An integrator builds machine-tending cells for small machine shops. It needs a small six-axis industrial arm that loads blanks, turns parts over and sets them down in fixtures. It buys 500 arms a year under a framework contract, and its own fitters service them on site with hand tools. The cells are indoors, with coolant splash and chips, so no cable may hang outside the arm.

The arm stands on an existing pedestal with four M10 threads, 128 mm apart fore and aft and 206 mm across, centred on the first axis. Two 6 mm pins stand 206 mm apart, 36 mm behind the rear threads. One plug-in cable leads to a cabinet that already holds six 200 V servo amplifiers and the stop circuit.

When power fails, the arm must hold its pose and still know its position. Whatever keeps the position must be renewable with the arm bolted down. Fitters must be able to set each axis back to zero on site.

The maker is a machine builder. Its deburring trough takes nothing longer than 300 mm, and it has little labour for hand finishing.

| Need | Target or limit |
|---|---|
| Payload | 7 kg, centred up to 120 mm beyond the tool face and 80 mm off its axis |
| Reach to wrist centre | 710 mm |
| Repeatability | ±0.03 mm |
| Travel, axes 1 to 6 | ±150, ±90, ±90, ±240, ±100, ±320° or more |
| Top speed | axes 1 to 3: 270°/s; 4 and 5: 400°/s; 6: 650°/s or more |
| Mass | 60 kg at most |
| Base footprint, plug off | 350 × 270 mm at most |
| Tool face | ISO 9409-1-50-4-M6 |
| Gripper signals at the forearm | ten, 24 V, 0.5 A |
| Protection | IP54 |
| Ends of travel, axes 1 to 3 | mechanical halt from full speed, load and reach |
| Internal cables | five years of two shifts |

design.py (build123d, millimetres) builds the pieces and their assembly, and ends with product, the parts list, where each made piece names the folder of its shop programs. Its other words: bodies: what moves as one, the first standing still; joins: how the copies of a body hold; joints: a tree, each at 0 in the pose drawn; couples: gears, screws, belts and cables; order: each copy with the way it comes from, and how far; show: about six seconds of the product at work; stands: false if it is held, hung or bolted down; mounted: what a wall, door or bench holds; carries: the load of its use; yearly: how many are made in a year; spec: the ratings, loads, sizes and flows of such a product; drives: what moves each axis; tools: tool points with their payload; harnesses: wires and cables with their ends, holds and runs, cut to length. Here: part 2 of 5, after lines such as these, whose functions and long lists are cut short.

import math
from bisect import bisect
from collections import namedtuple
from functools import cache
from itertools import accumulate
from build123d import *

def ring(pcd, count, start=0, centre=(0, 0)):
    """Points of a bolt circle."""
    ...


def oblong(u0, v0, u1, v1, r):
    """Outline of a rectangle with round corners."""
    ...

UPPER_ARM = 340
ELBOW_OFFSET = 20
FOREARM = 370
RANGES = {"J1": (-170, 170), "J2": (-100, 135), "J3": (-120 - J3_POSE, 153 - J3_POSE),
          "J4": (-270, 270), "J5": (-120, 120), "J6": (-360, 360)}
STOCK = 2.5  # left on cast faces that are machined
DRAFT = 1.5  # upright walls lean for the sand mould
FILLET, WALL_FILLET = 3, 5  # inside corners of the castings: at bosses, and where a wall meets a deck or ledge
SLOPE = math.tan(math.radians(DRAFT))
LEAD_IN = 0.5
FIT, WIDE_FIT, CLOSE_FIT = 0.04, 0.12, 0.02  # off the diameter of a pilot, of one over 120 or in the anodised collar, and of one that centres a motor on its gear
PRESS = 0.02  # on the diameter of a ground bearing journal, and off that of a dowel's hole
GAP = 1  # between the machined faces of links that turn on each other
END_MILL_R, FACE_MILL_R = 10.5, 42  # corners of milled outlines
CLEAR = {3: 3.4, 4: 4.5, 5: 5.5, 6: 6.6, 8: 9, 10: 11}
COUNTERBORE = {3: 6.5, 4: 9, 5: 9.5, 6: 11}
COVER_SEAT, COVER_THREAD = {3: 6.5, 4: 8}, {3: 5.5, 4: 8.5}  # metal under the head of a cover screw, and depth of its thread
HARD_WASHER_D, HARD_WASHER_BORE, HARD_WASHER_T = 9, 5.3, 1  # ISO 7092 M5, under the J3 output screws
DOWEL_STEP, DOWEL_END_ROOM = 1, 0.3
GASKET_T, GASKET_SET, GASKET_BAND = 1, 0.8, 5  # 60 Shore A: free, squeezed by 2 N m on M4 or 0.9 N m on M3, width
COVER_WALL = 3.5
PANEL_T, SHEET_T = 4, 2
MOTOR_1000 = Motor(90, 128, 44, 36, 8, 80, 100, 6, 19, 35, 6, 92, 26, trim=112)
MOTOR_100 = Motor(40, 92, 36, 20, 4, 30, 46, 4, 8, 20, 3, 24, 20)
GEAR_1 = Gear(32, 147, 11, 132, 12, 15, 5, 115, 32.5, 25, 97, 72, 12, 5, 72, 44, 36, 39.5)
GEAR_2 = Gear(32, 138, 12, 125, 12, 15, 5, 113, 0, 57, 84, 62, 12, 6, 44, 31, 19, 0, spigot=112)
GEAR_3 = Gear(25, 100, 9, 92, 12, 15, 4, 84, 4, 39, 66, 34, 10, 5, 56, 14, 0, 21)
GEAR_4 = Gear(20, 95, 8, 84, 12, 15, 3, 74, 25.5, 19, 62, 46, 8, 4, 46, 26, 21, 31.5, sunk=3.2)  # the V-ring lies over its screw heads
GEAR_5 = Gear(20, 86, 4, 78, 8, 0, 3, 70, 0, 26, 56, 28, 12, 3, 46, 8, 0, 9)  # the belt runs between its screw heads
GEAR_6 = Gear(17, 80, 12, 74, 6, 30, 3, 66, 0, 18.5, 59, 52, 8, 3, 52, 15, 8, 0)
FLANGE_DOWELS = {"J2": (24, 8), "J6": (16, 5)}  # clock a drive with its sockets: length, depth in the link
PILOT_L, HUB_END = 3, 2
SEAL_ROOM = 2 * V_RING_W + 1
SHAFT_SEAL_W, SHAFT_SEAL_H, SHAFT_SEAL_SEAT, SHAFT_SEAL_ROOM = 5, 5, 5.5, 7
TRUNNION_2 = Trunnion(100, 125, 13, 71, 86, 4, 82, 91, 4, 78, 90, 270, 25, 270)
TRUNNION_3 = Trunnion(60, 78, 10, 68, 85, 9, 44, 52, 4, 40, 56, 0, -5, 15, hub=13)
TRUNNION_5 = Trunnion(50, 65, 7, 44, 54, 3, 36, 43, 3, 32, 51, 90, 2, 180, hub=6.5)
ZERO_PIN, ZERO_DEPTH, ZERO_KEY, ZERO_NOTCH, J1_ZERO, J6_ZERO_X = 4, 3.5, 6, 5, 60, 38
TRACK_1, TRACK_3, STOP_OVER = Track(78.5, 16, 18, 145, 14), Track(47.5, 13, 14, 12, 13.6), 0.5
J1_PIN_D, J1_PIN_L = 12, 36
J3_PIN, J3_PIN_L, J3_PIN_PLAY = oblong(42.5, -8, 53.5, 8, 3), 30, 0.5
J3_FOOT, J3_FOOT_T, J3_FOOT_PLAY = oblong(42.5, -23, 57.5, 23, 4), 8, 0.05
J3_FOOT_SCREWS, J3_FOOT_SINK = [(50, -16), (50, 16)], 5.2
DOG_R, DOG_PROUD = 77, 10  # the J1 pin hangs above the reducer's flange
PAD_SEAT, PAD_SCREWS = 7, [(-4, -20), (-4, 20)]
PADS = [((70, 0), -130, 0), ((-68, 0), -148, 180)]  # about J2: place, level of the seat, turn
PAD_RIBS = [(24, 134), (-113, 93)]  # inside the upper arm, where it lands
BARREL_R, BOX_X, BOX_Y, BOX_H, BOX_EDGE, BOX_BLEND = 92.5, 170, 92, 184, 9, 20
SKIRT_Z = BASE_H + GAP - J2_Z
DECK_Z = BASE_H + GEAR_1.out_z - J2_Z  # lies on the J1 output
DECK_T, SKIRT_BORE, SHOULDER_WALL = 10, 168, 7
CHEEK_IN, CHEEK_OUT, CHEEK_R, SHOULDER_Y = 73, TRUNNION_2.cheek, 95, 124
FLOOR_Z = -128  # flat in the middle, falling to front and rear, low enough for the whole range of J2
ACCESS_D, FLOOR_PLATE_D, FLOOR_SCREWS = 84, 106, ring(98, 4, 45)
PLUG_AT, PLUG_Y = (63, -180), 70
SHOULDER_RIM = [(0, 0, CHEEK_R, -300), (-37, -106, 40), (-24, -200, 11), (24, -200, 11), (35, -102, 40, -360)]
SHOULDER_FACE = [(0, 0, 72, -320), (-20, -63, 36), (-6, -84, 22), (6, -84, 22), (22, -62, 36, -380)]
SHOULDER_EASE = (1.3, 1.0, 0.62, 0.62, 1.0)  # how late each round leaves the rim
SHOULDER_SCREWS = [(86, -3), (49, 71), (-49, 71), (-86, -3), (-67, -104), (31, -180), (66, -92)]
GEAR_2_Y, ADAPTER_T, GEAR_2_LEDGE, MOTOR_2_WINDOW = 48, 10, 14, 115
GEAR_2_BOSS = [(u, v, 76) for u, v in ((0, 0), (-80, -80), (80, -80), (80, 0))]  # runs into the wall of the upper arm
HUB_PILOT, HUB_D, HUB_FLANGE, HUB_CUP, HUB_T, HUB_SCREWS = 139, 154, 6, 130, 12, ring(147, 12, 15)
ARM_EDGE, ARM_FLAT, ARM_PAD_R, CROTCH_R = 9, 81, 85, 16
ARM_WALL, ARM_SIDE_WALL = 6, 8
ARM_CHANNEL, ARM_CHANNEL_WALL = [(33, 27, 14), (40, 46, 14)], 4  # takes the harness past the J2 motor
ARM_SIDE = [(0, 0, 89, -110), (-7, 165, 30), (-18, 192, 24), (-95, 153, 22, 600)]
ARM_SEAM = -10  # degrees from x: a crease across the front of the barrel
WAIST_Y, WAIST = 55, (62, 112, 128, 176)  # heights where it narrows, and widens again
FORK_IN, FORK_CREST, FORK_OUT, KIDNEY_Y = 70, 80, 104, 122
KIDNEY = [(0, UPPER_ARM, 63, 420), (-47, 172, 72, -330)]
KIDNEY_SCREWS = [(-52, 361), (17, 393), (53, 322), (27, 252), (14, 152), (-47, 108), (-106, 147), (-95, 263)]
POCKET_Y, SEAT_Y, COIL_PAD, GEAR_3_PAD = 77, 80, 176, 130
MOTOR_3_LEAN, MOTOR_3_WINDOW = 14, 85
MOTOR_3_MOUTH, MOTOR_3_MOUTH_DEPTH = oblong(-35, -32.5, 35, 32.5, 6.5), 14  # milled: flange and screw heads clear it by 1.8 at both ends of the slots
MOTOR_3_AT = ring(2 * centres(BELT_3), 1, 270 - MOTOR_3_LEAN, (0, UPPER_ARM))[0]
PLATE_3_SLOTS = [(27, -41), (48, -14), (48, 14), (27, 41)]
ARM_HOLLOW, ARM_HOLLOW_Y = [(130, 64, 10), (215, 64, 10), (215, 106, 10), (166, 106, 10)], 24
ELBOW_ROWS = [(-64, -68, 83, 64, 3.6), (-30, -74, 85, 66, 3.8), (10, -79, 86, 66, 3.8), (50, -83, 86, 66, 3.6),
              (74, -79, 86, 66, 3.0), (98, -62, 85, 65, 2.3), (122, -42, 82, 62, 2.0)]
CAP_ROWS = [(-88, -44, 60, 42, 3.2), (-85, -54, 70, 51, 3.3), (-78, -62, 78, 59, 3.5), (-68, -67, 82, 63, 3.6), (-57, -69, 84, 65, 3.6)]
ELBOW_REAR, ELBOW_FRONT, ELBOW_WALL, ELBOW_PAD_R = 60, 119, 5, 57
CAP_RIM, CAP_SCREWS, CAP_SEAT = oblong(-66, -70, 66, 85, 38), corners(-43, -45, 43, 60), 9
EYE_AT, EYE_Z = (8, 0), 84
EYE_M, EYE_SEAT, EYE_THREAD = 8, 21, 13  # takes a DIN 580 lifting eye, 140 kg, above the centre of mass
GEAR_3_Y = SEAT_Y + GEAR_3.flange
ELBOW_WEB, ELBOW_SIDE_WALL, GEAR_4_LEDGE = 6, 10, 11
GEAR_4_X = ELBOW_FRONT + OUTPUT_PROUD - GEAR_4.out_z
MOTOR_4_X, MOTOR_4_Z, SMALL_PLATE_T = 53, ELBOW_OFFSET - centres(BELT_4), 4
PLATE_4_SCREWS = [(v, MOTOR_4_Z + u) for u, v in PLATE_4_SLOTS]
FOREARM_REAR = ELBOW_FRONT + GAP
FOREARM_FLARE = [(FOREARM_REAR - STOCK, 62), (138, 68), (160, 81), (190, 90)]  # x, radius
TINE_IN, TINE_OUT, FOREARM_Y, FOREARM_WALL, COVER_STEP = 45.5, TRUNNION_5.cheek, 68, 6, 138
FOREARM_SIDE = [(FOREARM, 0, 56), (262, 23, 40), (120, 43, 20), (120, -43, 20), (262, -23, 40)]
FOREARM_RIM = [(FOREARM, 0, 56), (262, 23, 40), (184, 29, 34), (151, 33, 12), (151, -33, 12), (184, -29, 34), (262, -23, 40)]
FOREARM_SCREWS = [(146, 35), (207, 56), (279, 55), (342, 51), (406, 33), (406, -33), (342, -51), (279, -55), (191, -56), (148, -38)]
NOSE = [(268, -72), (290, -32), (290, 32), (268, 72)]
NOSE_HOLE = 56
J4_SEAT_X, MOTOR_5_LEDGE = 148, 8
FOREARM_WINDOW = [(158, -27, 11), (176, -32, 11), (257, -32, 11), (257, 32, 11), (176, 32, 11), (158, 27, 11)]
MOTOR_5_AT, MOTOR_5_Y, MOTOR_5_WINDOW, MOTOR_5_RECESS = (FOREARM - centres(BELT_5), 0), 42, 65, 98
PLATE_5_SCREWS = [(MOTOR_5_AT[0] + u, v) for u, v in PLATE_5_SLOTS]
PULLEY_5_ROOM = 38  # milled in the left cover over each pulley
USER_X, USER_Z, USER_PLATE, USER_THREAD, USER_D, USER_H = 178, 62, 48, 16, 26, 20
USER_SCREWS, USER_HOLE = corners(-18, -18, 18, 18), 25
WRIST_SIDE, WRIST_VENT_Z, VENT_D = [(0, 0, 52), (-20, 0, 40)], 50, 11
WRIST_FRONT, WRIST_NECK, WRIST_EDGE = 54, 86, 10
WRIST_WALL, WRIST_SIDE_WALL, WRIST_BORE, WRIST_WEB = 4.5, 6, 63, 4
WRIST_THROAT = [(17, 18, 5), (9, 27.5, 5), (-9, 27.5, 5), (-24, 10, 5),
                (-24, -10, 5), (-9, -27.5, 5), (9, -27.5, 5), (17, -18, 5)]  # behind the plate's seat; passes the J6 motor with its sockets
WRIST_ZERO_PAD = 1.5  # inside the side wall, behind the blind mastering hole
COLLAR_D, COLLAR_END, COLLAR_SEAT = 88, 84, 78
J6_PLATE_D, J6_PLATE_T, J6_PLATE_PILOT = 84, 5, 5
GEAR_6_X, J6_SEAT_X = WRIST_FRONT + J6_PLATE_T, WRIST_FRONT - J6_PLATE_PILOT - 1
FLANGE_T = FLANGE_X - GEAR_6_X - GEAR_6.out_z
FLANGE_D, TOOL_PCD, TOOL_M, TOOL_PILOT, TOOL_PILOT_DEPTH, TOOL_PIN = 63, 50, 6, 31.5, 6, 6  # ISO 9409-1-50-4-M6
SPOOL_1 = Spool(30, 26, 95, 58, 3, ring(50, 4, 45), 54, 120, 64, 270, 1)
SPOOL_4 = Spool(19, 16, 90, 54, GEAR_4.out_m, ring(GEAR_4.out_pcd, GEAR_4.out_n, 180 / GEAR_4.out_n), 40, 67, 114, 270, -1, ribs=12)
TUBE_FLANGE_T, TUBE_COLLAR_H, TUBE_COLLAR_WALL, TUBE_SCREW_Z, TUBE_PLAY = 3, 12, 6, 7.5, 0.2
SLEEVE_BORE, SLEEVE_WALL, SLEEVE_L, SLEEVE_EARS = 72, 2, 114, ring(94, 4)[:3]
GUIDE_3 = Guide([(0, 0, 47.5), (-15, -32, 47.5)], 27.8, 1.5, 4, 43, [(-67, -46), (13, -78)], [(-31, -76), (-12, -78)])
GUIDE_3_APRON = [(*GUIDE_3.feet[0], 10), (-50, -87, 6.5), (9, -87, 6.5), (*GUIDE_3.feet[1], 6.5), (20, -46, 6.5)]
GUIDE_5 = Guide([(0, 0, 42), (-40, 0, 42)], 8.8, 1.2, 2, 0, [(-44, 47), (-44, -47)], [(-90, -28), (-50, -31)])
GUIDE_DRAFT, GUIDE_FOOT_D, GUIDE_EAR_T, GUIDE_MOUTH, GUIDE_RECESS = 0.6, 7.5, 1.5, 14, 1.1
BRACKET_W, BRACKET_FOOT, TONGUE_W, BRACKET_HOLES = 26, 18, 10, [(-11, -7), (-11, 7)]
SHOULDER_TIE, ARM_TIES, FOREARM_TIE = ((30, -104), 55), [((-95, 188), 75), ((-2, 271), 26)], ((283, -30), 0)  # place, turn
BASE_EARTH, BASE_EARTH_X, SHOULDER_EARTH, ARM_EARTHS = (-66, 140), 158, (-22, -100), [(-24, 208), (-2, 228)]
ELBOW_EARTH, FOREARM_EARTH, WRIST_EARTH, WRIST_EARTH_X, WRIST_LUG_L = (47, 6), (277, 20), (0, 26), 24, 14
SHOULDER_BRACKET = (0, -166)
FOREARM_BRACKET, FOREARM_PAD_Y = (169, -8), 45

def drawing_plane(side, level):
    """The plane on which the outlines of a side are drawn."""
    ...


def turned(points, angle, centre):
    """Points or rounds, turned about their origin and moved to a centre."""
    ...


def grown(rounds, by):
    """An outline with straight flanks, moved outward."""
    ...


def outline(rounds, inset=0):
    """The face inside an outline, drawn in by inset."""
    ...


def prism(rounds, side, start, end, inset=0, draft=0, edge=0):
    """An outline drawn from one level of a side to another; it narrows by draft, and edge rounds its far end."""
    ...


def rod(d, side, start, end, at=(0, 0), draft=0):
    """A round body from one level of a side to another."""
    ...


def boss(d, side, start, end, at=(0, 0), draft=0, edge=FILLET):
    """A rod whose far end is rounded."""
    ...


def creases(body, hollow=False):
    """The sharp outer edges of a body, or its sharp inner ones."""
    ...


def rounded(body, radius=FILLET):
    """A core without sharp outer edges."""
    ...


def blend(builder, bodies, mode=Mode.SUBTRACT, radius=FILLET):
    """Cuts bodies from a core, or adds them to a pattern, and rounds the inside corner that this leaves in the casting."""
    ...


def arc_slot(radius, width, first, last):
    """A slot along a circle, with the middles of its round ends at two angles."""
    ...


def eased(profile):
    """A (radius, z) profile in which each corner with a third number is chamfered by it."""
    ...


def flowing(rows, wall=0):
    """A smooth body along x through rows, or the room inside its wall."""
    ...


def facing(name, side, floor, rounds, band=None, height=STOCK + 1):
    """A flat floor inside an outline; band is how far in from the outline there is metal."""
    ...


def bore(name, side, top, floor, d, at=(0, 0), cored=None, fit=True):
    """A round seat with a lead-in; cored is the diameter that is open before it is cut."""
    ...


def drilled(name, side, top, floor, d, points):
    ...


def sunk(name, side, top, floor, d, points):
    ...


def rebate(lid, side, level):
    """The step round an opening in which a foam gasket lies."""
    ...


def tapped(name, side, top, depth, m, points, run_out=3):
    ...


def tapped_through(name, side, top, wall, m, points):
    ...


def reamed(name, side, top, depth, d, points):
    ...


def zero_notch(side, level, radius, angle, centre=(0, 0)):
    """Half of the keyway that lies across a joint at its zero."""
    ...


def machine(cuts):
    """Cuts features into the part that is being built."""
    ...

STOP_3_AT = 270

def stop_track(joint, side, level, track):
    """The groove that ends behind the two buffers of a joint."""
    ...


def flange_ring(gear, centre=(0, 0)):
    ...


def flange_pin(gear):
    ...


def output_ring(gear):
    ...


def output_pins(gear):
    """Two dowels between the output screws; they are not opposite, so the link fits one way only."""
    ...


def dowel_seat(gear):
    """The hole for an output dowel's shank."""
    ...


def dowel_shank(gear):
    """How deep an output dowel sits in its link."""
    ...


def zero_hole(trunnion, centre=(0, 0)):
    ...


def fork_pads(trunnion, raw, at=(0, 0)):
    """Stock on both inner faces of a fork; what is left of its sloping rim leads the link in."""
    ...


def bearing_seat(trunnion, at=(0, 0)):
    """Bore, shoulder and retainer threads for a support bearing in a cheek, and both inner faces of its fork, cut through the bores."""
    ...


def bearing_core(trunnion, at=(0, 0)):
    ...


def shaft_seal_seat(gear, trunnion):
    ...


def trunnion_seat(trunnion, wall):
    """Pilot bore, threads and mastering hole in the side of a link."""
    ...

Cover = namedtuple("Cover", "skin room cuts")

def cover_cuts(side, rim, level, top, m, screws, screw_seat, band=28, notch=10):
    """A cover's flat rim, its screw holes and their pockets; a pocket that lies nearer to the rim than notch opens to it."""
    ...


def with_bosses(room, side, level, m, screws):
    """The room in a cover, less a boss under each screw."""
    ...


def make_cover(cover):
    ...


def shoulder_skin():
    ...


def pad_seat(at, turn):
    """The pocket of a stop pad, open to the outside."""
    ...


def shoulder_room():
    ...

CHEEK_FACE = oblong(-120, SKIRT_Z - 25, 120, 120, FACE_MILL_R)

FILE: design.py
SHOULDER_CUTS = [
    facing("cable cheek", "-Y", CHEEK_OUT, CHEEK_FACE),
    *bearing_seat(TRUNNION_2),
    tapped("cover and earth screws", "-Y", CHEEK_OUT, COVER_THREAD[4], 4, [*SHOULDER_SCREWS, SHOULDER_EARTH]),
    tapped("cable bracket and tie mount", "-Y", CHEEK_OUT, 7, 3, [*turned(BRACKET_HOLES, 90, SHOULDER_BRACKET), SHOULDER_TIE[0]]),
    sunk("transport screw", "-Y", CHEEK_OUT, PLUG_Y, 13, [PLUG_AT]),
    tapped("transport screw", "-Y", PLUG_Y, 10, 6, [PLUG_AT]),
    facing("drive cheek", "+Y", CHEEK_OUT, CHEEK_FACE),
    bore("hub seat", "+Y", CHEEK_OUT, TRUNNION_2.seat - STOCK, HUB_PILOT),
    tapped("cover screws", "+Y", CHEEK_OUT, COVER_THREAD[4], 4, SHOULDER_SCREWS),
    tapped_through("hub screws", "+Y", CHEEK_OUT, CHEEK_OUT - TRUNNION_2.seat - GAP, 4, HUB_SCREWS),
    facing("skirt", "-Z", -SKIRT_Z, [(0, 0, BARREL_R + 5)], 16),
    facing("room for the reducer", "-Z", PILOT_L - DECK_Z, [(0, 0, SKIRT_BORE / 2)], STOCK, DECK_Z - PILOT_L - SKIRT_Z),
    facing("underside of the deck", "-Z", PILOT_L - DECK_Z, [(0, 0, SKIRT_BORE / 2 - 10)], 66),
    bore("output pilot", "-Z", PILOT_L - DECK_Z, -DECK_Z, GEAR_1.out_d, cored=SPOOL_1.d - 2 * STOCK),
    bore("tube seat", "-Z", -DECK_Z, -DECK_Z - DECK_T - 2, SPOOL_1.d + TUBE_PLAY),
    drilled("output screws", "-Z", -DECK_Z, -DECK_Z - DECK_T - 2, CLEAR[GEAR_1.out_m], output_ring(GEAR_1)),
    tapped_through("tube screws", "-Z", -DECK_Z, DECK_T + 1.5, 3, SPOOL_1.holes),
    reamed("output dowels", "-Z", -DECK_Z, dowel_shank(GEAR_1), dowel_seat(GEAR_1), output_pins(GEAR_1)),
    reamed("J1 stop pin", "-Z", PILOT_L - DECK_Z, J1_PIN_L - DOG_PROUD, J1_PIN_D - PRESS, [(DOG_R, 0)]),
    zero_notch("-Z", -SKIRT_Z, BARREL_R, J1_ZERO),
    facing("seat of the output screws", "+Z", DECK_Z + DECK_T, [(0, 0, ACCESS_D / 2 - 0.5)], 27),
    facing("floor plate recess", "+Z", FLOOR_Z - SHEET_T, [(0, 0, FLOOR_PLATE_D / 2 + 0.5)], 12),
    rebate("Floor", "+Z", FLOOR_Z - SHEET_T),
    tapped_through("floor plate screws", "+Z", FLOOR_Z - SHEET_T, SHOULDER_WALL, 3, FLOOR_SCREWS),
    *[cut for at, level, turn in PADS for cut in (
        facing("stop pad seat", "+Z", level, pad_seat(at, turn), height=FLOOR_Z + 1 - level),
        tapped_through("stop pad screws", "+Z", level, 10, 5, turned(PAD_SCREWS, turn, at)))],
]


def make_shoulder():
    with BuildPart() as shoulder:
        add(shoulder_skin())
        add(shoulder_room(), mode=Mode.SUBTRACT)
        machine(SHOULDER_CUTS)
    return shoulder.part


def shoulder_crown(side, wall=0):
    """The cover's body, which swells from its rim to its flat face; with a wall, the room inside."""
    low, sections = CHEEK_OUT + GASKET_SET - STOCK - bool(wall), []
    for angle in range(0, 81, 10):
        rise = math.sin(math.radians(angle)) / math.sin(math.radians(80))
        draw = (1 - math.cos(math.radians(angle))) / (1 - math.cos(math.radians(80)))
        rounds = [tuple(a + (b - a) * (0.9 * draw**ease + 0.1 * rise) for a, b in zip(rim, face))
                  for rim, face, ease in zip(SHOULDER_RIM, SHOULDER_FACE, SHOULDER_EASE)]
        sections.append(drawing_plane(side, low + (SHOULDER_Y - wall - low) * rise) * outline(rounds, 1.5 * wall).outer_wire())
    return Solid.make_loft(sections)


def shoulder_cover(side):
    return Cover(shoulder_crown(side), with_bosses(shoulder_crown(side, COVER_WALL), side, CHEEK_OUT, 4, SHOULDER_SCREWS),
                 cover_cuts(side, SHOULDER_RIM, CHEEK_OUT + GASKET_SET, SHOULDER_Y, 4, SHOULDER_SCREWS, COVER_SEAT[4], 40, 11))


def make_shoulder_cover(side):
    return make_cover(shoulder_cover(side))


# ======== Upper arm

PLATE_3_SCREWS = turned(PLATE_3_SLOTS, 90 - MOTOR_3_LEAN, MOTOR_3_AT)
ARM_BOSSES = [(ARM_TIES[0][0], 17), *[(at, 12) for at in ARM_EARTHS]]


def plate_bosses():
    return [rod(12, "+Y", FORK_IN - 5, SEAT_Y, at) for at in PLATE_3_SCREWS]


def arm_trunk(wall=0):
    """Barrel, waist and crotch of the upper arm, or the room inside them."""
    low = TRUNNION_2.seat - ARM_SIDE_WALL if wall else TRUNNION_2.seat - 1
    waist, high = WAIST_Y - wall, POCKET_Y - wall if wall else FORK_CREST + 2
    with BuildPart() as trunk:
        with BuildSketch(Plane.YZ):
            with BuildLine():
                Polyline((0, -100), (low, -100), (low, WAIST[0]))
                Spline((low, WAIST[0]), (waist, WAIST[1]), tangents=[(0, 1), (0, 1)])
                Line((waist, WAIST[1]), (waist, WAIST[2]))
                Spline((waist, WAIST[2]), (high, WAIST[3]), tangents=[(0, 1), (0, 1)])
                Polyline((high, WAIST[3]), (high, 240), (0, 240))
                mirror(about=Plane.YZ)
            make_face()
        extrude(amount=130, both=True)
        add(prism(ARM_SIDE, "-Y", 0, 90, wall, DRAFT) + prism(ARM_SIDE, "+Y", 0, 90, wall, DRAFT), mode=Mode.INTERSECT)
        if wall:
            split(bisect_by=Plane.XY.offset(wall - ARM_FLAT))
            fillet([e for e in trunk.faces().sort_by(Axis.Z)[0].edges() if abs((e % 0.5).Y) > 0.9], 20)
        flanks = [f for f in trunk.faces() if abs(f.normal_at().Y) > 0.5]
        fillet([e for e in trunk.edges() if sum(e in f.edges() for f in flanks) == 1], ARM_EDGE - wall / 2)
    return trunk.part


def crotch_blend(side):
    """The fillet in which the trunk runs out into one arm of the fork."""
    turns = [math.radians(angle) for angle in range(0, 76, 15)]
    sections = [drawing_plane(side, FORK_IN + 1 + CROTCH_R * (math.sin(t) - 1)) * outline(ARM_SIDE, 2 + CROTCH_R * (math.cos(t) - 1)) for t in turns]
    with BuildPart() as blend:
        loft(sections)
        add(prism(KIDNEY, side, 0, FORK_CREST, ARM_WALL + 1), mode=Mode.INTERSECT)
        split(bisect_by=Plane.XY.offset(WAIST[3] - 12))
    return blend.part


def connector_hollow(wall=0):
    """The hollow in the back of the trunk, or the bulge that it makes inside."""
    rounds = turned(ARM_HOLLOW, -RANGES["J3"][0], (0, UPPER_ARM))
    return prism(rounds, "-Y", 0, ARM_HOLLOW_Y + wall, -wall, edge=8 + wall) + prism(rounds, "+Y", 0, ARM_HOLLOW_Y + wall, -wall, edge=8 + wall)


@cache
def upper_arm_skin():
    swell = (FORK_CREST - FORK_OUT) * SLOPE
    fork = [prism(KIDNEY, side, FORK_CREST, FORK_OUT + STOCK, swell, DRAFT) + prism(KIDNEY, side, FORK_CREST, FORK_IN, swell, DRAFT, 6) for side in ("-Y", "+Y")]
    with BuildPart() as skin:
        add(arm_trunk())
        blend(skin, [rod(2 * ARM_PAD_R, side, 50, TRUNNION_2.seat + STOCK, draft=DRAFT) for side in ("-Y", "+Y")], Mode.ADD)
        blend(skin, [*fork, rod(MOTOR_3_WINDOW + 8.5, "+Y", -FORK_OUT, FORK_OUT, MOTOR_3_AT)], Mode.ADD)
        for side in ("-Y", "+Y"):
            add(crotch_blend(side))
            add(rod(2 + 2 * FORK_CREST * SLOPE, side, FORK_CREST, 0, ring(2 * ARM_SIDE[0][2], 1, ARM_SEAM)[0], DRAFT), mode=Mode.SUBTRACT)
        add([*plate_bosses(), *fork_pads(TRUNNION_3, FORK_IN, (0, UPPER_ARM))])
        add(connector_hollow(), mode=Mode.SUBTRACT)
        add([prism(oblong(-60, -110, 60, -ARM_FLAT - 2, 5), side, FORK_CREST, 0, draft=DRAFT) for side in ("-Y", "+Y")], mode=Mode.SUBTRACT)
    return skin.part


def fork_pocket(side, level, pad, bosses):
    """The room in one arm of the fork, less the pad round J3 and the bosses that are machined to a level."""
    with BuildPart() as pocket:
        add(prism(KIDNEY, side, FORK_OUT + 2 * STOCK, POCKET_Y, ARM_WALL, DRAFT))
        add([rod(11, side, FORK_OUT + 3 * STOCK, FORK_IN, at, -DRAFT) for at in KIDNEY_SCREWS], mode=Mode.SUBTRACT)
        fillet([edge for edge in creases(pocket.part) if abs((edge % 0.5).Y) > 0.9], WALL_FILLET)
        add(boss(pad, side, FORK_IN, level + STOCK, (0, UPPER_ARM), edge=2), mode=Mode.SUBTRACT)
        fillet([edge for edge in creases(pocket.part) if abs((edge @ 0.5).Y) < FORK_OUT], FILLET)
        blend(pocket, [rod(d, side, FORK_IN, level + STOCK, at) for at, d in bosses])
    return pocket.part


@cache
def upper_arm_room():
    elbow = (0, UPPER_ARM)
    with BuildPart() as room:
        add(arm_trunk(ARM_WALL))
        blend(room, prism(GEAR_2_BOSS, "+Y", FORK_OUT, GEAR_2_Y - ADAPTER_T - GEAR_2_LEDGE, edge=WALL_FILLET), radius=4)
        for at in PAD_RIBS:
            blend(room, prism([(*at, 12)], "+Y", -FORK_CREST, FORK_CREST))
        blend(room, connector_hollow(ARM_CHANNEL_WALL))
        add(plate_bosses(), mode=Mode.SUBTRACT)
        add(prism(ARM_CHANNEL, "-Y", WAIST_Y, TRUNNION_2.seat - ARM_CHANNEL_WALL, edge=FILLET))
        add([fork_pocket("-Y", TRUNNION_3.cheek, COIL_PAD, ARM_BOSSES), fork_pocket("+Y", SEAT_Y, GEAR_3_PAD, [(at, 17) for at in PLATE_3_SCREWS])])
        add(rod(MOTOR_3_WINDOW, "+Y", -FORK_CREST - 5, FORK_CREST + 5, MOTOR_3_AT))
        add(connector_hollow(ARM_CHANNEL_WALL), mode=Mode.SUBTRACT)
        add(rod(MOTOR_2_WINDOW - 2 * STOCK, "+Y", 0, FORK_IN))
        add(boss(GEAR_2.od - 2 * STOCK, "+Y", TRUNNION_2.seat + 2 * STOCK, GEAR_2_Y - ADAPTER_T + STOCK))
        add(rod(TRUNNION_2.pilot - 2 * STOCK, "-Y", 0, TRUNNION_2.seat + 2 * STOCK))
        add(rod(GEAR_3.body - 2 * STOCK, "+Y", TRUNNION_3.seat - STOCK, FORK_OUT, elbow))
        add(bearing_core(TRUNNION_3, elbow))
    return room.part


KIDNEY_FACE = [(u, v, r + 3, flank + 3) for u, v, r, flank in KIDNEY]
UPPER_ARM_CUTS = [
    *[cut for side in ("+Y", "-Y") for cut in (
        facing("cover rim", side, FORK_OUT, KIDNEY_FACE, 19),
        facing("barrel side", side, TRUNNION_2.seat, [(0, 0, ARM_PAD_R + 3)], 52),
        facing("flat under the barrel", side, -1, oblong(-56, -ARM_FLAT - 22, 56, -ARM_FLAT, END_MILL_R), 10, TRUNNION_2.seat + 1),
        tapped("cover screws", side, FORK_OUT, COVER_THREAD[4], 4, KIDNEY_SCREWS))],
    bore("J2 reducer seat", "+Y", TRUNNION_2.seat, GEAR_2_Y - ADAPTER_T, GEAR_2.od),
    bore("J2 motor window", "+Y", GEAR_2_Y - ADAPTER_T + STOCK, GEAR_2_Y - ADAPTER_T - GEAR_2_LEDGE - 1, MOTOR_2_WINDOW, fit=False),
    tapped_through("J2 reducer screws", "+Y", GEAR_2_Y - ADAPTER_T, GEAR_2_LEDGE, GEAR_2.m, flange_ring(GEAR_2)),
    reamed("J2 flange dowel", "+Y", GEAR_2_Y - ADAPTER_T, FLANGE_DOWELS["J2"][1], GEAR_2.m + DOWEL_STEP - PRESS, flange_pin(GEAR_2)),
    bore("J3 reducer flange", "+Y", FORK_OUT, SEAT_Y, GEAR_3.od + 2, (0, UPPER_ARM), fit=False),
    bore("J3 reducer seat", "+Y", SEAT_Y, TRUNNION_3.seat - STOCK, GEAR_3.body, (0, UPPER_ARM)),
    tapped_through("J3 reducer screws", "+Y", SEAT_Y, SEAT_Y - TRUNNION_3.seat - GAP, GEAR_3.m, flange_ring(GEAR_3, (0, UPPER_ARM))),
    *[facing("motor plate boss", "+Y", SEAT_Y, [(*at, 11)]) for at in PLATE_3_SCREWS],
    facing("J3 motor window", "+Y", SEAT_Y - MOTOR_3_MOUTH_DEPTH, turned(MOTOR_3_MOUTH, 90 - MOTOR_3_LEAN, MOTOR_3_AT), 10, MOTOR_3_MOUTH_DEPTH + STOCK + 1),
    tapped("motor plate screws", "+Y", SEAT_Y, 8, 4, PLATE_3_SCREWS),
    *trunnion_seat(TRUNNION_2, ARM_SIDE_WALL),
    facing("bearing boss and floor of the coil", "-Y", TRUNNION_3.cheek, turned(grown(GUIDE_3.rim, 2), 0, (0, UPPER_ARM)), height=STOCK + FILLET),
    facing("feet and mouth of the cable guide", "-Y", TRUNNION_3.cheek, turned(GUIDE_3_APRON, 0, (0, UPPER_ARM)), height=STOCK + FILLET),
    facing("pocket of the stop pin", "-Y", TRUNNION_3.cheek - J3_FOOT_T, turned(grown(J3_FOOT, J3_FOOT_PLAY), STOP_3_AT, (0, UPPER_ARM)), height=J3_FOOT_T),
    facing("window of the stop pin", "-Y", TRUNNION_3.seat - STOCK, turned(grown(J3_PIN, J3_PIN_PLAY), STOP_3_AT, (0, UPPER_ARM)),
           height=TRUNNION_3.cheek - TRUNNION_3.seat + STOCK),
    *bearing_seat(TRUNNION_3, (0, UPPER_ARM)),
    tapped_through("stop pin screws", "-Y", TRUNNION_3.cheek - J3_FOOT_T, TRUNNION_3.cheek - J3_FOOT_T - TRUNNION_3.seat - GAP, 5,
                   turned(J3_FOOT_SCREWS, STOP_3_AT, (0, UPPER_ARM))),
    *[facing("tie mount or earth boss", "-Y", TRUNNION_3.cheek, [(*at, d / 2 + 1)]) for at, d in ARM_BOSSES],
    tapped("tie mounts and cable guide", "-Y", TRUNNION_3.cheek, 7, 3, [at for at, _ in ARM_TIES] + turned(GUIDE_3.feet, 0, (0, UPPER_ARM))),
    tapped("earth screws", "-Y", TRUNNION_3.cheek, COVER_THREAD[4], 4, ARM_EARTHS),
]


def make_upper_arm():
    with BuildPart() as arm:
        add(upper_arm_skin())
        add(upper_arm_room(), mode=Mode.SUBTRACT)
        machine(UPPER_ARM_CUTS)
    return arm.part


def flat_cover(side, rim, level, face, edge, m, screws):
    """A cover with a flat face and a rounded edge."""
    skin = prism(rim, side, level + GASKET_SET - STOCK, face, 0, 3, edge)
    room = prism(rim, side, level - STOCK, face - COVER_WALL, COVER_WALL + 0.5, 3, edge - COVER_WALL)
    return Cover(skin, with_bosses(room, side, level, m, screws), cover_cuts(side, rim, level + GASKET_SET, face, m, screws, COVER_SEAT[m]))


def arm_cover(side):
    return flat_cover(side, KIDNEY, FORK_OUT, KIDNEY_Y, 13, 4, KIDNEY_SCREWS)


def make_arm_cover(side):
    return make_cover(arm_cover(side))


# ======== Elbow

J3_OUTPUT_Y = GEAR_3_Y - GEAR_3.out_z
J4_LINE = (0, ELBOW_OFFSET)


@cache
def elbow_skin():
    with BuildPart() as skin:
        add(flowing(ELBOW_ROWS))
        blend(skin, [rod(2 * ELBOW_PAD_R + 2, side, 35, TRUNNION_3.seat + STOCK, draft=DRAFT) for side in ("-Y", "+Y")], Mode.ADD)
    return skin.part


def rear_lug(rounds, depth=16):
    """A lug that stands in from the wall at the elbow's rear face."""
    return prism(rounds, "-X", ELBOW_REAR + 10, ELBOW_REAR - depth, edge=4)


@cache
def elbow_room():
    rear = ELBOW_ROWS[0]
    left, top, right = turned(SLEEVE_EARS, 0, J4_LINE)
    radius, width, *ends = stop_track("J3", "-Y", TRUNNION_3.seat, TRACK_3).extra
    track = Solid.extrude(drawing_plane("-Y", TRUNNION_3.seat + STOCK - TRACK_3.depth) * arc_slot(radius, width - 4, *ends), (0, -TRACK_3.depth - FILLET, 0))
    with BuildPart() as room:
        add(flowing([(rear[0] - STOCK, *rear[1:]), *ELBOW_ROWS[1:]], ELBOW_WALL))
        split(bisect_by=Plane.XZ)
        split(bisect_by=Plane.YZ.offset(GEAR_4_X - GEAR_4_LEDGE), keep=Keep.BOTTOM)
        fillet(room.faces().sort_by(Axis.X)[-1].edges().sort_by(SortBy.LENGTH)[-1], WALL_FILLET)
        mirror(about=Plane.XZ)
        blend(room, boss(GEAR_3.body + 2 * (SHAFT_SEAL_W + ELBOW_WALL - 1), "+Y", FORK_IN, J3_OUTPUT_Y - ELBOW_WALL, edge=4), radius=4)
        blend(room, boss(2 * ELBOW_PAD_R + 1, "-Y", FORK_IN, TRUNNION_3.seat - TRACK_3.depth - 4), radius=4)
        for y, z in CAP_SCREWS:
            blend(room, rear_lug([(y, z, 6), (1.3 * y, z + math.copysign(13, z), 10)]))
        blend(room, rear_lug([(*top, 5), (0, EYE_Z + 6, 6)], 12))
        blend(room, rear_lug([(*right, 5), (-FORK_IN, right[1], 6)]))
        blend(room, rear_lug([(*left, 6), (*ELBOW_EARTH, 6), (FORK_IN, ELBOW_EARTH[1] - 4, 6), (FORK_IN, left[1] + 4, 6)]))
        for y, z in PLATE_4_SCREWS:
            blend(room, rounded(prism([(y, z, 7), (2.2 * y, z - 20, 9)], "+X", MOTOR_4_X + SMALL_PLATE_T - STOCK, MOTOR_4_X + 19)))
        add(rod(EYE_SEAT - 6, "+Z", EYE_Z - EYE_THREAD, EYE_Z, EYE_AT, -50), mode=Mode.SUBTRACT)
        add(rod(GEAR_3.pin_pcd + 2 * GEAR_3.out_m, "+Y", J3_OUTPUT_Y - ELBOW_WEB - 1.5, J3_OUTPUT_Y, draft=-60), mode=Mode.SUBTRACT)
        add(boss(2 * TRACK_3.radius - TRACK_3.width - 8, "-Y", 0, TRUNNION_3.seat - ELBOW_SIDE_WALL))
        add(rod(GEAR_4.body - 2 * STOCK, "+X", GEAR_4_X - GEAR_4_LEDGE - 1, ELBOW_FRONT, J4_LINE))
        add(boss(GEAR_4.od + 12, "+X", ELBOW_FRONT + 2 * STOCK, GEAR_4_X + STOCK, J4_LINE))
        add(rod(TRUNNION_3.pilot - 2 * STOCK, "-Y", 50, TRUNNION_3.seat + 2 * STOCK))
        add(track.fillet(FILLET, track.faces().sort_by(Axis.Y)[-1].edges()))
        add(boss(GEAR_3.body + SHAFT_SEAL_ROOM - 2 * STOCK, "+Y", TRUNNION_3.seat + 2 * STOCK, J3_OUTPUT_Y + PILOT_L + STOCK))
    return room.part

ELBOW_CUTS = [
    *[facing("side", side, TRUNNION_3.seat, [(0, 0, ELBOW_PAD_R + 4)], 44) for side in ("+Y", "-Y")],
    bore("room for the J3 reducer", "+Y", TRUNNION_3.seat, J3_OUTPUT_Y + PILOT_L, GEAR_3.body + SHAFT_SEAL_ROOM, fit=False),
    shaft_seal_seat(GEAR_3, TRUNNION_3),
    facing("floor of that room", "+Y", J3_OUTPUT_Y + PILOT_L, [(0, 0, GEAR_3.out_d / 2)]),
    bore("J3 output pilot", "+Y", J3_OUTPUT_Y + PILOT_L, J3_OUTPUT_Y, GEAR_3.out_d, cored=0),
    drilled("J3 output screws", "+Y", J3_OUTPUT_Y, J3_OUTPUT_Y - ELBOW_WEB - 2, CLEAR[GEAR_3.out_m], output_ring(GEAR_3)),
    reamed("J3 output dowels", "+Y", J3_OUTPUT_Y, ELBOW_WEB + 2, dowel_seat(GEAR_3), output_pins(GEAR_3)),
    *trunnion_seat(TRUNNION_3, ELBOW_SIDE_WALL),
    stop_track("J3", "-Y", TRUNNION_3.seat, TRACK_3),
    sunk("seat of the output screws", "-Y", ELBOW_WEB + 2 - J3_OUTPUT_Y, ELBOW_WEB - HARD_WASHER_T - J3_OUTPUT_Y, TRUNNION_3.pilot - 0.5, [(0, 0)]),
    facing("cap face", "-X", ELBOW_REAR, oblong(-72, -76, 72, 92, FACE_MILL_R), 45, 5),
    *[facing("motor plate lug", "-X", -MOTOR_4_X - SMALL_PLATE_T, [(y - 2.5, z + rise, END_MILL_R) for rise in (-2, 10)]) for y, z in PLATE_4_SCREWS],
    tapped("cap and earth screws", "-X", ELBOW_REAR, COVER_THREAD[4], 4, [*CAP_SCREWS, ELBOW_EARTH]),
    tapped("cable guide", "-X", ELBOW_REAR, 7, 3, turned(SLEEVE_EARS, 0, J4_LINE)),
    tapped("motor plate screws", "-X", -MOTOR_4_X - SMALL_PLATE_T, 9, 4, PLATE_4_SCREWS),
    facing("front face", "+X", ELBOW_FRONT, [(*J4_LINE, 68)], 18),
    facing("J4 reducer face", "+X", GEAR_4_X, [(*J4_LINE, GEAR_4.od / 2 + 2)], 17),
    bore("J4 reducer seat", "+X", GEAR_4_X, GEAR_4_X - GEAR_4_LEDGE - 1, GEAR_4.body, J4_LINE),
    tapped_through("J4 reducer screws", "+X", GEAR_4_X, GEAR_4_LEDGE, GEAR_4.m, flange_ring(GEAR_4, J4_LINE)),
    zero_notch("+X", ELBOW_FRONT, FOREARM_FLARE[0][1], 0, J4_LINE),
    facing("seat of the lifting eye", "+Z", EYE_Z, [(*EYE_AT, EYE_SEAT / 2)]),
    tapped_through("lifting eye", "+Z", EYE_Z, EYE_THREAD, EYE_M, [EYE_AT]),
]


def make_elbow():
    with BuildPart() as elbow:
        add(elbow_skin())
        add(elbow_room(), mode=Mode.SUBTRACT)
        machine(ELBOW_CUTS)
    return elbow.part


def elbow_cap():
    room = flowing([(x + COVER_WALL, *rest) for x, *rest in CAP_ROWS], COVER_WALL)
    return Cover(flowing(CAP_ROWS), with_bosses(room, "-X", ELBOW_REAR - STOCK, 4, CAP_SCREWS),
                 cover_cuts("-X", CAP_RIM, ELBOW_REAR, -CAP_ROWS[0][0], 4, CAP_SCREWS, CAP_SEAT, 34, 20))


def make_elbow_cap():
    return make_cover(elbow_cap())


# ======== Forearm


def forearm_flare(inset=0):
    """The round root that swells into the square of the forearm."""
    curve = [(x, r - inset) for x, r in FOREARM_FLARE]
    with BuildPart() as flare:
        with BuildSketch():
            with BuildLine():
                Spline(*curve)
                Polyline(curve[-1], (2 * FOREARM, curve[-1][1]), (2 * FOREARM, 0), (curve[0][0], 0), curve[0])
            make_face()
        revolve(axis=Axis.X)
    return flare.part


def wrist_slot(back=0, half=TINE_IN):
    """The room between the tines of the forearm."""
    with BuildPart() as slot:
        with BuildSketch(Plane.XZ) as side:
            Polygon(*[(x - back, z) for x, z in NOSE[::-1]], (3 * FOREARM, NOSE[0][1]), (3 * FOREARM, NOSE[-1][1]), align=None)
            fillet([v for v in side.vertices() if abs(v.Y) < NOSE[-1][1] - 1], 8)
        extrude(amount=half, both=True)
        fillet([e for e in slot.edges() if abs(e.center().Y) > half - 0.1 and e.center().X < FOREARM], 4)
    return slot.part


@cache
def forearm_skin():
    with BuildPart() as skin:
        add([prism(FOREARM_SIDE, side, 0, FOREARM_Y + 0.5, -TINE_OUT * SLOPE, DRAFT) for side in ("-Y", "+Y")])
        add(forearm_flare(), mode=Mode.INTERSECT)
        add([prism(oblong(COVER_STEP + 1, -90, 2 * FOREARM, 90, 9), side, 2 * FOREARM_Y, TINE_OUT + STOCK, 0, DRAFT, FILLET) for side in ("-Y", "+Y")], mode=Mode.SUBTRACT)
        add(wrist_slot(), mode=Mode.SUBTRACT)
        add(fork_pads(TRUNNION_5, TINE_IN, (FOREARM, 0)))
    return skin.part


@cache
def forearm_room():
    wrist = (FOREARM, 0)
    with BuildPart() as room:
        add(prism(FOREARM_SIDE, "-Y", 2 - FOREARM_PAD_Y, FOREARM_PAD_Y - 2, FOREARM_WALL))
        add(forearm_flare(FOREARM_WALL + 1), mode=Mode.INTERSECT)
        add(wrist_slot(FOREARM_WALL, FOREARM_Y), mode=Mode.SUBTRACT)
        add(rod(200, "+X", 0, FOREARM_REAR + 10), mode=Mode.SUBTRACT)
        add(boss(MOTOR_5_RECESS + 42, "+Y", FOREARM_Y, MOTOR_5_Y - MOTOR_5_LEDGE, (MOTOR_5_AT[0] + 18, 0)), mode=Mode.SUBTRACT)
        fillet(creases(room.part), FILLET)
        blend(room, rod(GEAR_4.out_pcd + 10, "+X", 0, J4_SEAT_X + STOCK), radius=WALL_FILLET)
        add(prism(FOREARM_WINDOW, "-Y", 35, TINE_OUT + 2 * STOCK))
        add(rod(MOTOR_5_WINDOW, "+Y", 0, TINE_OUT, MOTOR_5_AT))
        add(boss(MOTOR_5_RECESS - 2 * STOCK, "+Y", TINE_OUT + 2 * STOCK, MOTOR_5_Y + STOCK, MOTOR_5_AT))
        add(rod(NOSE_HOLE, "+X", NOSE[0][0], NOSE[1][0] + STOCK))
        add(rod(GEAR_5.body - 2 * STOCK, "+Y", TRUNNION_5.seat - STOCK, TINE_OUT + 2 * STOCK, wrist))
        add(bearing_core(TRUNNION_5, wrist))
    return room.part


FOREARM_CUTS = [
    *[cut for side in ("+Y", "-Y") for cut in (
        facing("cover face", side, TINE_OUT, oblong(COVER_STEP + 6, -100, FOREARM + 75, 100, FACE_MILL_R)),
        facing("step behind the cover", side, TINE_OUT, oblong(COVER_STEP - 1, -75, COVER_STEP + 22, 75, 11), height=16),
        tapped("cover screws", side, TINE_OUT, COVER_THREAD[3], 3, FOREARM_SCREWS))],
    bore("J5 reducer flange", "+Y", TINE_OUT, TINE_OUT - GEAR_5.flange, GEAR_5.od + 1, (FOREARM, 0), fit=False),
    bore("J5 reducer seat", "+Y", TINE_OUT - GEAR_5.flange, TRUNNION_5.seat - STOCK, GEAR_5.body, (FOREARM, 0)),
    tapped_through("J5 reducer screws", "+Y", TINE_OUT - GEAR_5.flange, TINE_OUT - GEAR_5.flange - TRUNNION_5.seat - GAP, GEAR_5.m,
                   flange_ring(GEAR_5, (FOREARM, 0))),
    bore("motor plate seat", "+Y", TINE_OUT, MOTOR_5_Y, MOTOR_5_RECESS, MOTOR_5_AT, fit=False),
    tapped_through("motor plate screws", "+Y", MOTOR_5_Y, MOTOR_5_LEDGE, 4, PLATE_5_SCREWS),
    *bearing_seat(TRUNNION_5, (FOREARM, 0)),
    facing("seat of the output screws", "-Y", -29, oblong(J4_SEAT_X, -37, J4_SEAT_X + 22, 37, END_MILL_R), height=58),
    facing("bracket pad", "-Y", -FOREARM_PAD_Y, turned(oblong(-22, -16, 7, 16, END_MILL_R), 90, FOREARM_BRACKET), height=12),
    tapped_through("cable bracket", "+Y", TINE_OUT, TINE_OUT - FOREARM_PAD_Y + 2, 3, turned(BRACKET_HOLES, 90, FOREARM_BRACKET)),
    tapped("tie mount", "-Y", TINE_OUT, COVER_THREAD[3], 3, [FOREARM_TIE[0]]),
    tapped("cable guide", "-Y", TINE_OUT, 4.8, 3, turned(GUIDE_5.feet, 0, (FOREARM, 0)), run_out=2),
    tapped_through("earth screw", "-Y", TINE_OUT, TINE_OUT - FOREARM_PAD_Y + 2, 4, [FOREARM_EARTH]),
    facing("rear face", "-X", -FOREARM_REAR, [(0, 0, 70)], height=2 * STOCK),
    bore("output pilot", "-X", -FOREARM_REAR, -FOREARM_REAR - PILOT_L, GEAR_4.out_d, cored=0),
    drilled("tube seat", "-X", -FOREARM_REAR - PILOT_L, -J4_SEAT_X - STOCK, SPOOL_4.d + TUBE_PLAY, [(0, 0)]),
    reamed("output dowels", "-X", -FOREARM_REAR - PILOT_L, dowel_shank(GEAR_4), dowel_seat(GEAR_4), output_pins(GEAR_4)),
    zero_notch("-X", -FOREARM_REAR, FOREARM_FLARE[0][1], 0),
    drilled("output screws", "-X", -FOREARM_REAR - PILOT_L, -J4_SEAT_X - STOCK, CLEAR[GEAR_4.out_m], output_ring(GEAR_4)),
    facing("user plate seat", "+Z", USER_Z, oblong(USER_X - 27, -27, USER_X + 27, 27, 9)),
    rebate("User", "+Z", USER_Z),
    drilled("user cable", "+Z", USER_Z, USER_Z - 7, USER_HOLE, [(USER_X, 0)]),
    tapped_through("user plate screws", "+Z", USER_Z, FOREARM_WALL, 3, turned(USER_SCREWS, 0, (USER_X, 0))),
]


def make_forearm():
    with BuildPart() as forearm:
        add(forearm_skin())
        add(forearm_room(), mode=Mode.SUBTRACT)
        machine(FOREARM_CUTS)
    return forearm.part


def forearm_cover(side):
    """The right one is milled out over the cable guide, the left one over both pulleys."""
    cover = flat_cover(side, FOREARM_RIM, TINE_OUT, FOREARM_Y, 9, 3, FOREARM_SCREWS)
    floor = FOREARM_Y - COVER_WALL + GUIDE_RECESS
    if side == "-Y":
        name, inside, recesses = "room for the cable guide", "+Y", [turned(grown(GUIDE_5.rim, 0.5), 0, (FOREARM, 0))]
    else:
        name, inside, recesses = "room for the pulley", "-Y", [[(*at, PULLEY_5_ROOM / 2)] for at in (MOTOR_5_AT, (FOREARM, 0))]
    return Cover(cover.skin, cover.room - [prism(recess, side, floor - GUIDE_RECESS, floor - 2, inset=1, draft=50) for recess in recesses],
                 [*cover.cuts, *[facing(name, inside, -floor, recess, height=floor - TINE_OUT) for recess in recesses]])


def make_forearm_cover(side):
    return make_cover(forearm_cover(side))


# ======== Wrist

J5_OUTPUT_Y = TINE_OUT - GEAR_5.out_z


@cache
def wrist_skin():
    with BuildPart() as skin:
        add([prism(WRIST_SIDE, side, 0, TRUNNION_5.seat + 1.5, 0, DRAFT, WRIST_EDGE) for side in ("-Y", "+Y")])
        add(rod(WRIST_NECK, "+X", 0, WRIST_FRONT + STOCK))
    return skin.part


@cache
def wrist_room():
    with BuildPart() as room:
        add(prism(WRIST_SIDE, "-Y", 0, TRUNNION_5.seat - WRIST_SIDE_WALL, WRIST_WALL, DRAFT, 6))
        add(prism(WRIST_SIDE, "+Y", 0, J5_OUTPUT_Y - WRIST_WEB - 1.5, WRIST_WALL, DRAFT, 3))
        add(prism(WRIST_THROAT, "+X", 0, J6_SEAT_X + STOCK, edge=FILLET))
        add(boss(WRIST_BORE - 2 * STOCK, "+X", WRIST_FRONT + 2 * STOCK, J6_SEAT_X + STOCK))
        blend(room, prism([(*WRIST_EARTH, 4.5), (0, WRIST_VENT_Z, 8)], "+X", WRIST_EARTH_X + STOCK, WRIST_EARTH_X - WRIST_LUG_L, edge=2))
        add(rod(VENT_D - 2, "+Z", WRIST_VENT_Z - WRIST_WALL, WRIST_VENT_Z, draft=-60), mode=Mode.SUBTRACT)
        add(rod(ZERO_PIN, "-Y", TRUNNION_5.seat - WRIST_SIDE_WALL - WRIST_ZERO_PAD, TRUNNION_5.seat, *zero_hole(TRUNNION_5), draft=-60), mode=Mode.SUBTRACT)
        add(rod(TRUNNION_5.pilot - 2 * STOCK, "-Y", 0, TRUNNION_5.seat + 2 * STOCK))
        add(boss(GEAR_5.body + SHAFT_SEAL_ROOM - 2 * STOCK, "+Y", TRUNNION_5.seat + 2 * STOCK, J5_OUTPUT_Y + PILOT_L + STOCK))
    return room.part


WRIST_CUTS = [
    *[facing("side", side, TRUNNION_5.seat, [(-5, 0, 60)]) for side in ("+Y", "-Y")],
    bore("room for the J5 reducer", "+Y", TRUNNION_5.seat, J5_OUTPUT_Y + PILOT_L, GEAR_5.body + SHAFT_SEAL_ROOM, fit=False),
    shaft_seal_seat(GEAR_5, TRUNNION_5),
    facing("floor of that room", "+Y", J5_OUTPUT_Y + PILOT_L, [(0, 0, GEAR_5.out_d / 2)]),
    bore("J5 output pilot", "+Y", J5_OUTPUT_Y + PILOT_L, J5_OUTPUT_Y, GEAR_5.out_d, cored=0),
    drilled("J5 output screws", "+Y", J5_OUTPUT_Y, J5_OUTPUT_Y - WRIST_WEB - 2, CLEAR[GEAR_5.out_m], output_ring(GEAR_5)),
    reamed("J5 output dowels", "+Y", J5_OUTPUT_Y, WRIST_WEB + 2, dowel_seat(GEAR_5), output_pins(GEAR_5)),
    *trunnion_seat(TRUNNION_5, WRIST_SIDE_WALL),
    sunk("seat of the output screws", "-Y", WRIST_WEB + 2 - J5_OUTPUT_Y, WRIST_WEB - J5_OUTPUT_Y, TRUNNION_5.pilot - 1, [(0, 0)]),
    facing("front face", "+X", WRIST_FRONT, [(0, 0, WRIST_NECK / 2 + 3)], 26),
    bore("J6 plate seat", "+X", WRIST_FRONT, J6_SEAT_X, WRIST_BORE, cored=MOTOR_100.size),
    tapped("collar screws", "+X", WRIST_FRONT, 7, GEAR_6.m, flange_ring(GEAR_6)),
    reamed("J6 flange dowel", "+X", WRIST_FRONT, FLANGE_DOWELS["J6"][1], GEAR_6.m + DOWEL_STEP - PRESS, flange_pin(GEAR_6)),
    sunk("earth lug", "+X", WRIST_EARTH_X + STOCK, WRIST_EARTH_X, 10, [WRIST_EARTH]),
    tapped("earth screw", "+X", WRIST_EARTH_X, COVER_THREAD[4], 4, [WRIST_EARTH]),
    reamed("J6 mastering hole", "+Z", WRIST_NECK / 2, ZERO_DEPTH + 1, ZERO_PIN, [(J6_ZERO_X, 0)]),
    sunk("vent screw", "+Z", WRIST_VENT_Z + STOCK, WRIST_VENT_Z, VENT_D, [(0, 0)]),
    tapped_through("vent screw", "+Z", WRIST_VENT_Z, WRIST_WALL, 4, [(0, 0)]),
]


def make_wrist():
    with BuildPart() as wrist:
        add(wrist_skin())
        add(wrist_room(), mode=Mode.SUBTRACT)
        machine(WRIST_CUTS)
    return wrist.part


# ======== Turned pieces: (radius, z, chamfer) corners, round the section

HUB_FLOOR = GEAR_2_Y + GEAR_2.out_z - CHEEK_OUT
HUB_TOP, HUB_SEAT = HUB_FLOOR + HUB_T, HUB_FLOOR + 6
HUB_PROFILE = [((GEAR_2.body + SEAL_ROOM) / 2, -8, LEAD_IN), ((HUB_PILOT - WIDE_FIT) / 2, -8, 1), ((HUB_PILOT - WIDE_FIT) / 2, 0), (HUB_D / 2, 0, LEAD_IN),
               (HUB_D / 2, HUB_FLANGE, LEAD_IN), (HUB_CUP / 2, HUB_FLANGE), (HUB_CUP / 2, HUB_TOP, 8), (0, HUB_TOP), (0, HUB_FLOOR),
               ((GEAR_2.out_d + FIT) / 2, HUB_FLOOR), ((GEAR_2.out_d + FIT) / 2, HUB_FLOOR - PILOT_L, LEAD_IN), ((GEAR_2.body + SEAL_ROOM) / 2, HUB_FLOOR - PILOT_L)]
HUB_CUTS = [sunk("output screw heads", "+Z", HUB_TOP, HUB_SEAT, COUNTERBORE[6], output_ring(GEAR_2)),
            drilled("output screws", "+Z", HUB_SEAT, HUB_FLOOR - 0.5, CLEAR[6], output_ring(GEAR_2)),
            reamed("output dowels", "+Z", HUB_TOP, HUB_T + 1, dowel_seat(GEAR_2), output_pins(GEAR_2)),
            drilled("flange screws", "+Z", HUB_FLANGE, -0.5, CLEAR[4], HUB_SCREWS)]

# Adapter and J6 plate lie on their reducer at z = 0; its pilot and the motor's are turned in one chucking.
SPIGOT_R, ADAPTER_R = (GEAR_2.spigot - CLOSE_FIT) / 2, (GEAR_2.od - 2 * WIDE_FIT) / 2
ADAPTER_PROFILE = [(MOTOR_1000.pilot / 2, 0, LEAD_IN), (SPIGOT_R - 2.5, 0), (SPIGOT_R - 2.5, -PILOT_L, 0.3), (SPIGOT_R, -PILOT_L, LEAD_IN), (SPIGOT_R, 0),
                   (ADAPTER_R, 0, LEAD_IN), (ADAPTER_R, ADAPTER_T, LEAD_IN), (MOTOR_1000.pilot / 2, ADAPTER_T, LEAD_IN)]
ADAPTER_CUTS = [drilled("reducer screws", "+Z", ADAPTER_T, -0.5, CLEAR[GEAR_2.m], flange_ring(GEAR_2)),
                reamed("flange dowel", "+Z", ADAPTER_T, ADAPTER_T + 0.5, GEAR_2.m, flange_pin(GEAR_2)),
                tapped("motor screws", "+Z", ADAPTER_T, ADAPTER_T + 2, MOTOR_1000.m, ring(MOTOR_1000.pcd, 4, 45))]

J6_PLATE_BACK = J6_PLATE_T + J6_PLATE_PILOT
J6_PLATE_PROFILE = [(MOTOR_100.pilot / 2, 0, LEAD_IN), (GEAR_6.od / 2, 0), (GEAR_6.od / 2, -PILOT_L, 0.3), ((J6_PLATE_D - WIDE_FIT) / 2, -PILOT_L, LEAD_IN),
                    ((J6_PLATE_D - WIDE_FIT) / 2, J6_PLATE_T, LEAD_IN), ((WRIST_BORE - FIT) / 2, J6_PLATE_T),
                    ((WRIST_BORE - FIT) / 2, J6_PLATE_BACK, LEAD_IN), (MOTOR_100.pilot / 2, J6_PLATE_BACK, LEAD_IN)]
J6_PLATE_CUTS = [drilled("collar screws", "+Z", J6_PLATE_T, -0.5, CLEAR[GEAR_6.m], flange_ring(GEAR_6)),
                 reamed("flange dowel", "+Z", J6_PLATE_T, J6_PLATE_T + 0.5, GEAR_6.m, flange_pin(GEAR_6)),
                 tapped("motor screws", "+Z", J6_PLATE_BACK, J6_PLATE_BACK + 1.5, MOTOR_100.m, ring(MOTOR_100.pcd, 4, 45))]

# The collar's screws clamp reducer and plate to the wrist.
COLLAR_L, COLLAR_CLAMP, COLLAR_LIP = COLLAR_END - WRIST_FRONT, J6_PLATE_T + GEAR_6.flange, J6_PLATE_T + GEAR_6.out_z - PILOT_L
COLLAR_STEP = J6_PLATE_T + PILOT_L + 0.5
COLLAR_PROFILE = [(J6_PLATE_D / 2, 0.3, LEAD_IN), (COLLAR_D / 2, 0.3, LEAD_IN), (COLLAR_D / 2, COLLAR_L, 1.5), ((FLANGE_D + GAP) / 2, COLLAR_L, LEAD_IN),
                  ((FLANGE_D + GAP) / 2, COLLAR_LIP), (GEAR_6.body / 2 + 0.25, COLLAR_LIP), (GEAR_6.body / 2 + 0.25, COLLAR_CLAMP, 0.3),
                  (GEAR_6.od / 2 + 0.25, COLLAR_CLAMP), (GEAR_6.od / 2 + 0.25, COLLAR_STEP, LEAD_IN), (J6_PLATE_D / 2, COLLAR_STEP)]
COLLAR_CUTS = [*[facing("screw notch", "+Z", COLLAR_SEAT - WRIST_FRONT, [(u * k, v * k, COUNTERBORE[3] / 2) for k in (1, 1.25)], height=COLLAR_END - COLLAR_SEAT)
                 for u, v in flange_ring(GEAR_6)],
               drilled("screw holes", "+Z", COLLAR_SEAT - WRIST_FRONT, COLLAR_CLAMP - 0.5, CLEAR[3], flange_ring(GEAR_6))]

FLANGE_FLOOR, FLANGE_SEAT = FLANGE_T - TOOL_PILOT_DEPTH, 6
FLANGE_PROFILE = [(0, 0), (GEAR_6.out_d / 2, 0), (GEAR_6.out_d / 2, -PILOT_L, LEAD_IN), (FLANGE_D / 2, -PILOT_L, 0.3), (FLANGE_D / 2, FLANGE_T, LEAD_IN),
                  (TOOL_PILOT / 2, FLANGE_T, LEAD_IN), (TOOL_PILOT / 2, FLANGE_FLOOR), (0, FLANGE_FLOOR)]
FLANGE_CUTS = [sunk("screw heads", "+Z", FLANGE_T, FLANGE_SEAT, COUNTERBORE[3], output_ring(GEAR_6)),
               drilled("screw holes", "+Z", FLANGE_SEAT, -0.5, CLEAR[3], output_ring(GEAR_6)),
               reamed("output dowels", "+Z", FLANGE_T, FLANGE_T + 0.5, dowel_seat(GEAR_6), output_pins(GEAR_6)),
               tapped_through("tool threads", "+Z", FLANGE_T, FLANGE_T, TOOL_M, ring(TOOL_PCD, 4, 45)),
               reamed("tool pin", "+Z", FLANGE_T, 7, TOOL_PIN, [(0, -TOOL_PCD / 2)])]


def turned_piece(profile, cuts):
    with BuildPart() as piece:
        with BuildSketch(Plane.XZ):
            Polygon(*eased(profile), align=None)
        revolve(axis=Axis.Z)
        machine(cuts)
    return piece.part


def make_j2_hub():
    return turned_piece(HUB_PROFILE, HUB_CUTS)


def make_j2_adapter():
    return turned_piece(ADAPTER_PROFILE, ADAPTER_CUTS)


def make_j6_plate():
    return turned_piece(J6_PLATE_PROFILE, J6_PLATE_CUTS)
